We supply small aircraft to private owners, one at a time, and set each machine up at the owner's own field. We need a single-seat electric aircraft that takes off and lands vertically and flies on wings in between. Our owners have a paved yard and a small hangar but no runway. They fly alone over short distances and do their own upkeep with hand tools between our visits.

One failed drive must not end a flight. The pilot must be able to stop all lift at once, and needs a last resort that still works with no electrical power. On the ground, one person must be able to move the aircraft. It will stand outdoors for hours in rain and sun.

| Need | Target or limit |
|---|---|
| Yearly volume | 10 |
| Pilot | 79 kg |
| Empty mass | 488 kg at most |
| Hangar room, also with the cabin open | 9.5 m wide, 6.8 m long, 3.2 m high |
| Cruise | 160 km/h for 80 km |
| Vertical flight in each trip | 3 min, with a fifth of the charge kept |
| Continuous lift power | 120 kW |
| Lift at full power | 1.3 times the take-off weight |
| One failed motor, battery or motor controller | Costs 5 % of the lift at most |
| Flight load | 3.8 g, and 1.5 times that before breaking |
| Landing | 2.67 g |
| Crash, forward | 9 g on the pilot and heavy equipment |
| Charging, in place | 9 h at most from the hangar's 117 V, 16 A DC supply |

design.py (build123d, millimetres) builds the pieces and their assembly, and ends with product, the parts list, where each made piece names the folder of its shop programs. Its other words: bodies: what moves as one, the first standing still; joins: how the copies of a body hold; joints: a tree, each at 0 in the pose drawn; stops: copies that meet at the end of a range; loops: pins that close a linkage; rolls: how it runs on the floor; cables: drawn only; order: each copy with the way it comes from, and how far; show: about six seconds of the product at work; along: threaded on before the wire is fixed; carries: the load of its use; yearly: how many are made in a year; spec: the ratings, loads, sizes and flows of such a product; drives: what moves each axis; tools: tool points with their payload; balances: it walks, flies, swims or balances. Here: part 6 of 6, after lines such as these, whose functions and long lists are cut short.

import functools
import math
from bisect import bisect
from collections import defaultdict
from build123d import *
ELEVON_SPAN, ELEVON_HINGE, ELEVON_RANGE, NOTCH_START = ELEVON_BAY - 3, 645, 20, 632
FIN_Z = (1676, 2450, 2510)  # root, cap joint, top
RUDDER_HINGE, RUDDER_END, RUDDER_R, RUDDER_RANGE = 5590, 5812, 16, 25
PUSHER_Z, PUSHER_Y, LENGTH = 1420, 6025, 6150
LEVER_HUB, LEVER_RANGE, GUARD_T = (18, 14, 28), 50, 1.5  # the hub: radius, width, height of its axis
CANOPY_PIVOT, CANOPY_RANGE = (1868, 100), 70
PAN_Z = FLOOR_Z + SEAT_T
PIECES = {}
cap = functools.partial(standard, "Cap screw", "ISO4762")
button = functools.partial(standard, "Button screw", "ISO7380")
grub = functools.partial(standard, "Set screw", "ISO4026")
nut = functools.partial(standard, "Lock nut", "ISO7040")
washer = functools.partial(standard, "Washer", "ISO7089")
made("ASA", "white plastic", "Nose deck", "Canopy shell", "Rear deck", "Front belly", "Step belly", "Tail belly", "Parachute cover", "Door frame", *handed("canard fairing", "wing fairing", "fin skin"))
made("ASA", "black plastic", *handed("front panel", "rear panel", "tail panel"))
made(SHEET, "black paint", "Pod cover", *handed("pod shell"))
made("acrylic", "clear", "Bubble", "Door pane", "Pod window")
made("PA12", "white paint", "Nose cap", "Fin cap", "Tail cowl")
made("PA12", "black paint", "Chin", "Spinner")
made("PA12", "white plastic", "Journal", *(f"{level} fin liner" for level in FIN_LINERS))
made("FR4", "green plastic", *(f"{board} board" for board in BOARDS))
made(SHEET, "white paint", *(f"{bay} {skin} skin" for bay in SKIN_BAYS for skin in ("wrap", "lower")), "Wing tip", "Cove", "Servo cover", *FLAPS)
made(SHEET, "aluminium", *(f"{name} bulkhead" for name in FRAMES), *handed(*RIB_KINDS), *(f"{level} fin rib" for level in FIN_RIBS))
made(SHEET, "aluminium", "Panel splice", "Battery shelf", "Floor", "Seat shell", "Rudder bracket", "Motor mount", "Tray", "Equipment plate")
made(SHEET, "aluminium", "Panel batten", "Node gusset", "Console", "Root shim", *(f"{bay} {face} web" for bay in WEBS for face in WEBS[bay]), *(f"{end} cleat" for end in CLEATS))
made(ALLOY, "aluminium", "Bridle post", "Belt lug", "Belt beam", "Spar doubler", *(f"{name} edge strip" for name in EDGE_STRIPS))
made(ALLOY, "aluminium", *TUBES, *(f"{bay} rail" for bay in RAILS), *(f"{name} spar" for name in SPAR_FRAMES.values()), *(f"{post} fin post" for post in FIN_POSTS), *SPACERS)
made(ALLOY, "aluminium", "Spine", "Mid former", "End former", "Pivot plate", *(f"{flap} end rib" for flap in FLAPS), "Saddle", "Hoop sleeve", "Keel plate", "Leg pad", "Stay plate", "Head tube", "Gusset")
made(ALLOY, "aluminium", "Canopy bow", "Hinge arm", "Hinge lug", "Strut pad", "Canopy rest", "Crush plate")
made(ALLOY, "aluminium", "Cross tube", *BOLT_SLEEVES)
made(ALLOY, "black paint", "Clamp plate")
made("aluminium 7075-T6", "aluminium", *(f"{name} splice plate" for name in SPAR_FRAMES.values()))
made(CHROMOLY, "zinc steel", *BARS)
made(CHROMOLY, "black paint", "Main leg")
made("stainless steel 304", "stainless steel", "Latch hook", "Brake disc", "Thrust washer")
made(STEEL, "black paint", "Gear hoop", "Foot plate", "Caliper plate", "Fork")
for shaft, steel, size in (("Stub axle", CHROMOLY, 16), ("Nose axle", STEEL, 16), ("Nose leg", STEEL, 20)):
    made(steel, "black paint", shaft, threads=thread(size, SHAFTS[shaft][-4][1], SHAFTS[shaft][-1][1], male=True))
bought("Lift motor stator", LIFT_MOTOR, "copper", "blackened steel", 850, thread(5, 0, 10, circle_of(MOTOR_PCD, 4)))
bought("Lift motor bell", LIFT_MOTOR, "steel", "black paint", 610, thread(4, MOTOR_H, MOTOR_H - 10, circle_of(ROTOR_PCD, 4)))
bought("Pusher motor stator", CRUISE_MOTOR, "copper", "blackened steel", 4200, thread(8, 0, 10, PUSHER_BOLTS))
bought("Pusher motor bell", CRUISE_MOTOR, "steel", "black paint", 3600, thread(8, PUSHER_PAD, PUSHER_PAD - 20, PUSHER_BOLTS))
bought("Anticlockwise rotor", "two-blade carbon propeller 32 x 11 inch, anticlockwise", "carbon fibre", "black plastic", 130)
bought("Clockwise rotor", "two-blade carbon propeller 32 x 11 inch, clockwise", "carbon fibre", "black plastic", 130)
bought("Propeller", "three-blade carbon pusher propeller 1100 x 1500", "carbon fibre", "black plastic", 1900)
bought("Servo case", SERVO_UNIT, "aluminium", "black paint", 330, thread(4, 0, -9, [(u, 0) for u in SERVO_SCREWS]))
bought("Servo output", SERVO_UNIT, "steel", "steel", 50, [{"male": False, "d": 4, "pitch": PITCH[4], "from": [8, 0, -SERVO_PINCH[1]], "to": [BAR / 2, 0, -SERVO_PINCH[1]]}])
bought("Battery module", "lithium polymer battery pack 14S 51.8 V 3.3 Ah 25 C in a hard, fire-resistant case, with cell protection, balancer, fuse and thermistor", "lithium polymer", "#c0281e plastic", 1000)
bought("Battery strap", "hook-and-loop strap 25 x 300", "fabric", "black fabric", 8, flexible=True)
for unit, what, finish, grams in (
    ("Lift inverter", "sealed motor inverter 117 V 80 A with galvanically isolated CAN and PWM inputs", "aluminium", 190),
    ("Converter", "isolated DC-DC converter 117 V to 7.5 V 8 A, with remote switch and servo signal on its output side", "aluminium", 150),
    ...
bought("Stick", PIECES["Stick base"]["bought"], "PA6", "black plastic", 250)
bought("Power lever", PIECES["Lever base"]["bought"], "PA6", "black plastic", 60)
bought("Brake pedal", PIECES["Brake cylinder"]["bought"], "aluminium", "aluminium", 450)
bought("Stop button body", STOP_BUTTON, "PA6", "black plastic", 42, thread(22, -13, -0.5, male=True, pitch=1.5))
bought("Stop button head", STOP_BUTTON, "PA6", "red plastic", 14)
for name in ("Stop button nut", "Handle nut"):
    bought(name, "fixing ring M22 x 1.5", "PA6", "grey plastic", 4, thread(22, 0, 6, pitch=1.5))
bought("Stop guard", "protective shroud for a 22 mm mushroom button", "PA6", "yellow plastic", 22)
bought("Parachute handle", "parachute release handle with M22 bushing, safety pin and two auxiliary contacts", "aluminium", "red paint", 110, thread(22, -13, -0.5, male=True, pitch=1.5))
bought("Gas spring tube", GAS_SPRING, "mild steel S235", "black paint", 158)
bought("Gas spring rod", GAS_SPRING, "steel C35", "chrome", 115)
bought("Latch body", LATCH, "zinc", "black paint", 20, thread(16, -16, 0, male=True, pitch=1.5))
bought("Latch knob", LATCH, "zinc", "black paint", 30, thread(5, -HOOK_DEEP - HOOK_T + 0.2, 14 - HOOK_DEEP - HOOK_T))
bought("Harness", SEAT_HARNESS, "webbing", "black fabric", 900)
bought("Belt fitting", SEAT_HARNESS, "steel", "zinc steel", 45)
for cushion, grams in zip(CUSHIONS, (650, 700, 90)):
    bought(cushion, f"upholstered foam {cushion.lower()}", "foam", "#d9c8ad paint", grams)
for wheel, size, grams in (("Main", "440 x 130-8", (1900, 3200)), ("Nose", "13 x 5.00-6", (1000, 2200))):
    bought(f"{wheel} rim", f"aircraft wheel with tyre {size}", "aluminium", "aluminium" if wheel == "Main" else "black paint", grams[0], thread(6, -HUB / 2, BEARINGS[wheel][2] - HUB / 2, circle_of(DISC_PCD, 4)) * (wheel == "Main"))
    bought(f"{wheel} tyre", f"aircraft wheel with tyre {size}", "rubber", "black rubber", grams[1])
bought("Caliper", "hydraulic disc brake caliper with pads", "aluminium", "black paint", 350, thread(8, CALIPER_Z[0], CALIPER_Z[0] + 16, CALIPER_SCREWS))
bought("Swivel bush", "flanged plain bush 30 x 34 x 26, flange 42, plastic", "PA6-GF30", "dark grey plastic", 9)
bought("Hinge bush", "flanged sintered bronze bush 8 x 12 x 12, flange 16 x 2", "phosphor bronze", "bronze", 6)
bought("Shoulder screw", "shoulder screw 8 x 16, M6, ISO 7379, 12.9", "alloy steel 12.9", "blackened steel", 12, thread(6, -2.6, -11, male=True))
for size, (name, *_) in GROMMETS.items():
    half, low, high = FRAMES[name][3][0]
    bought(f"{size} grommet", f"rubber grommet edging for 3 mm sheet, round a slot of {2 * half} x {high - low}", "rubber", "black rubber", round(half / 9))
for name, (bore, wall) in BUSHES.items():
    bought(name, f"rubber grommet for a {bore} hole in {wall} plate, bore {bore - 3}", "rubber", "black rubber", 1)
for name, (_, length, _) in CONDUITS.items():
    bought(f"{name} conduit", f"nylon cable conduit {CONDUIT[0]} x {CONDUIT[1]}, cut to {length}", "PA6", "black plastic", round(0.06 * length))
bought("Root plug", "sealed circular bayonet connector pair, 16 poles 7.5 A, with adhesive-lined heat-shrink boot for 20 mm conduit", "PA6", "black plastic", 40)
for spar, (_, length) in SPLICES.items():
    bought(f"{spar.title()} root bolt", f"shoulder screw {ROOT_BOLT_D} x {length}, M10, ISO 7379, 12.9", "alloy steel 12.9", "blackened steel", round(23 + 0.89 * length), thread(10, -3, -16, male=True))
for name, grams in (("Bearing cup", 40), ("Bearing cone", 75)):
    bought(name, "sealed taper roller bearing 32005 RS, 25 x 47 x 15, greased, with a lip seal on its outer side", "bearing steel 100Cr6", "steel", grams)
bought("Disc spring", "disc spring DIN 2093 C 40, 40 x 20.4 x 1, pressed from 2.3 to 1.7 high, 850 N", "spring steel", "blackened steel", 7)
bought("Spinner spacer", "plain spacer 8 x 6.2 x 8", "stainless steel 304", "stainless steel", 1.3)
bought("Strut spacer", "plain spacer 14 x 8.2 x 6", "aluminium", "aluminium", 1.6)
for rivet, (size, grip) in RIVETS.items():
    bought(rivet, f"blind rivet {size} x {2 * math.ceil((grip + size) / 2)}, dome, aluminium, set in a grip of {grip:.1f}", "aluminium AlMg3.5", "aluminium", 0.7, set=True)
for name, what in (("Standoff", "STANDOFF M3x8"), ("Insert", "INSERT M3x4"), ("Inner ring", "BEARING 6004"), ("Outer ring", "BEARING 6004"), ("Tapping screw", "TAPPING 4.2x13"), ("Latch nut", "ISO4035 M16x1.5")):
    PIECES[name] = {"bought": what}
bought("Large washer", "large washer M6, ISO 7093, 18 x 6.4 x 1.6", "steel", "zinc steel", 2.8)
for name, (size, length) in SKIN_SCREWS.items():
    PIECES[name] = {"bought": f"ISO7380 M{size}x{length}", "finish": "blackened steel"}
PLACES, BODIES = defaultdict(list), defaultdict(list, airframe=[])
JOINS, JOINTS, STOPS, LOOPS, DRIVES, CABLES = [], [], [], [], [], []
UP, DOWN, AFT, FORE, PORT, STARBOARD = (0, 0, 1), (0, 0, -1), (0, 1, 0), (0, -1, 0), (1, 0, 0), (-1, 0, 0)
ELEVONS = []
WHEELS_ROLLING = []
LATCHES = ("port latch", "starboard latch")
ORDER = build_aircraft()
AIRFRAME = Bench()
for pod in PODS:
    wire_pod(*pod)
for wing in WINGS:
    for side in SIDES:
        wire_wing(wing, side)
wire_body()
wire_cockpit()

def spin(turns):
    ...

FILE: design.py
product = {
    "name": "TeTra single-seat eVTOL",
    "yearly": 10,
    "pieces": PIECES,
    "bodies": BODIES,
    "joins": JOINS,
    "joints": JOINTS,
    "stops": STOPS,
    "loops": LOOPS,
    "drives": DRIVES,
    "rolls": {"along": list(FORE), "wheels": WHEELS_ROLLING},
    "balances": True,
    "tools": [{"on": "Seat shell-1", "at": [0, 3050, PAN_Z], "payload_kg": 79}],  # the pilot
    "carries": [{"on": ["Seat cushion-1"], "newtons": 775}],
    # 104 V, 260 A and 420 A peak: centre battery (fuse, contactor), high-voltage pair along the keel, pusher inverter, three phase leads, pusher motor with its resolver lead.
    # Each of these 33 circuits floats: only relay coils and isolated inputs join it to the 12 V side.
    # 12 V, 6 A, twice: rails A and B each have a logic battery, a master switch and a flight computer; the logic converter keeps both charged from the centre battery.
    # Stick, power lever, switch box, stop button and the tail's control board have a lead to each computer; the display, the telemetry and the contactor hang on A.
    # Each wing ring (both rails, two CAN pairs, two stop lines, PWM) leaves one computer, passes four hubs and returns to the other; a hub fuses its pod's two control boards.
    # 7.5 V, 4 A, 9 times: battery board (ahead of its switch), converter, servo; the command goes from the control board through the converter's plug, and to the rudder's from the tail board.
    # Arming sets a latching relay on each battery board, whose own pack then holds the switch shut: a dead rail or a broken lead changes nothing.
    # The guarded stop button, and the parachute's handle too, feeds both stop lines, which together reset every relay and open the contactor; the servos work on.
    # The parachute is fired by a pull cable, without power. Each pedal works its own side's hydraulic brake, which steers the castoring nose wheel.
    # The modules are charged in place, through a socket in each pod's keel; the centre battery through the one on the panel. Ties, sleeving and the units' plugs are left out
    "cables": CABLES,
    "order": ORDER,
    "show": [
        {"move": dict.fromkeys(LATCHES, 90), "seconds": 0.2},
        {"move": {"canopy": CANOPY_RANGE}, "seconds": 1},
        {"move": {"canopy": 0}, "seconds": 1},
        {"move": dict.fromkeys(LATCHES, 0), "seconds": 0.2},
        {"move": spin(3), "seconds": 1.5, "steady": True},
        {"move": {**spin(6), "power lever": LEVER_RANGE / 2, "pusher": 720, "rudder": RUDDER_RANGE, **dict.fromkeys(ELEVONS, ELEVON_RANGE), "roll": 400}, "seconds": 1.5, "steady": True},
        {"move": {**spin(9), "power lever": LEVER_RANGE, "pusher": 1800, "rudder": -RUDDER_RANGE, **dict.fromkeys(ELEVONS, -ELEVON_RANGE), "roll": 1200}, "seconds": 1.5, "steady": True},
    ],
    "spec": {"size": [8620, LENGTH, FIN_Z[2]], "grams": 488000, "volts": 117, "watts": 120000},
}
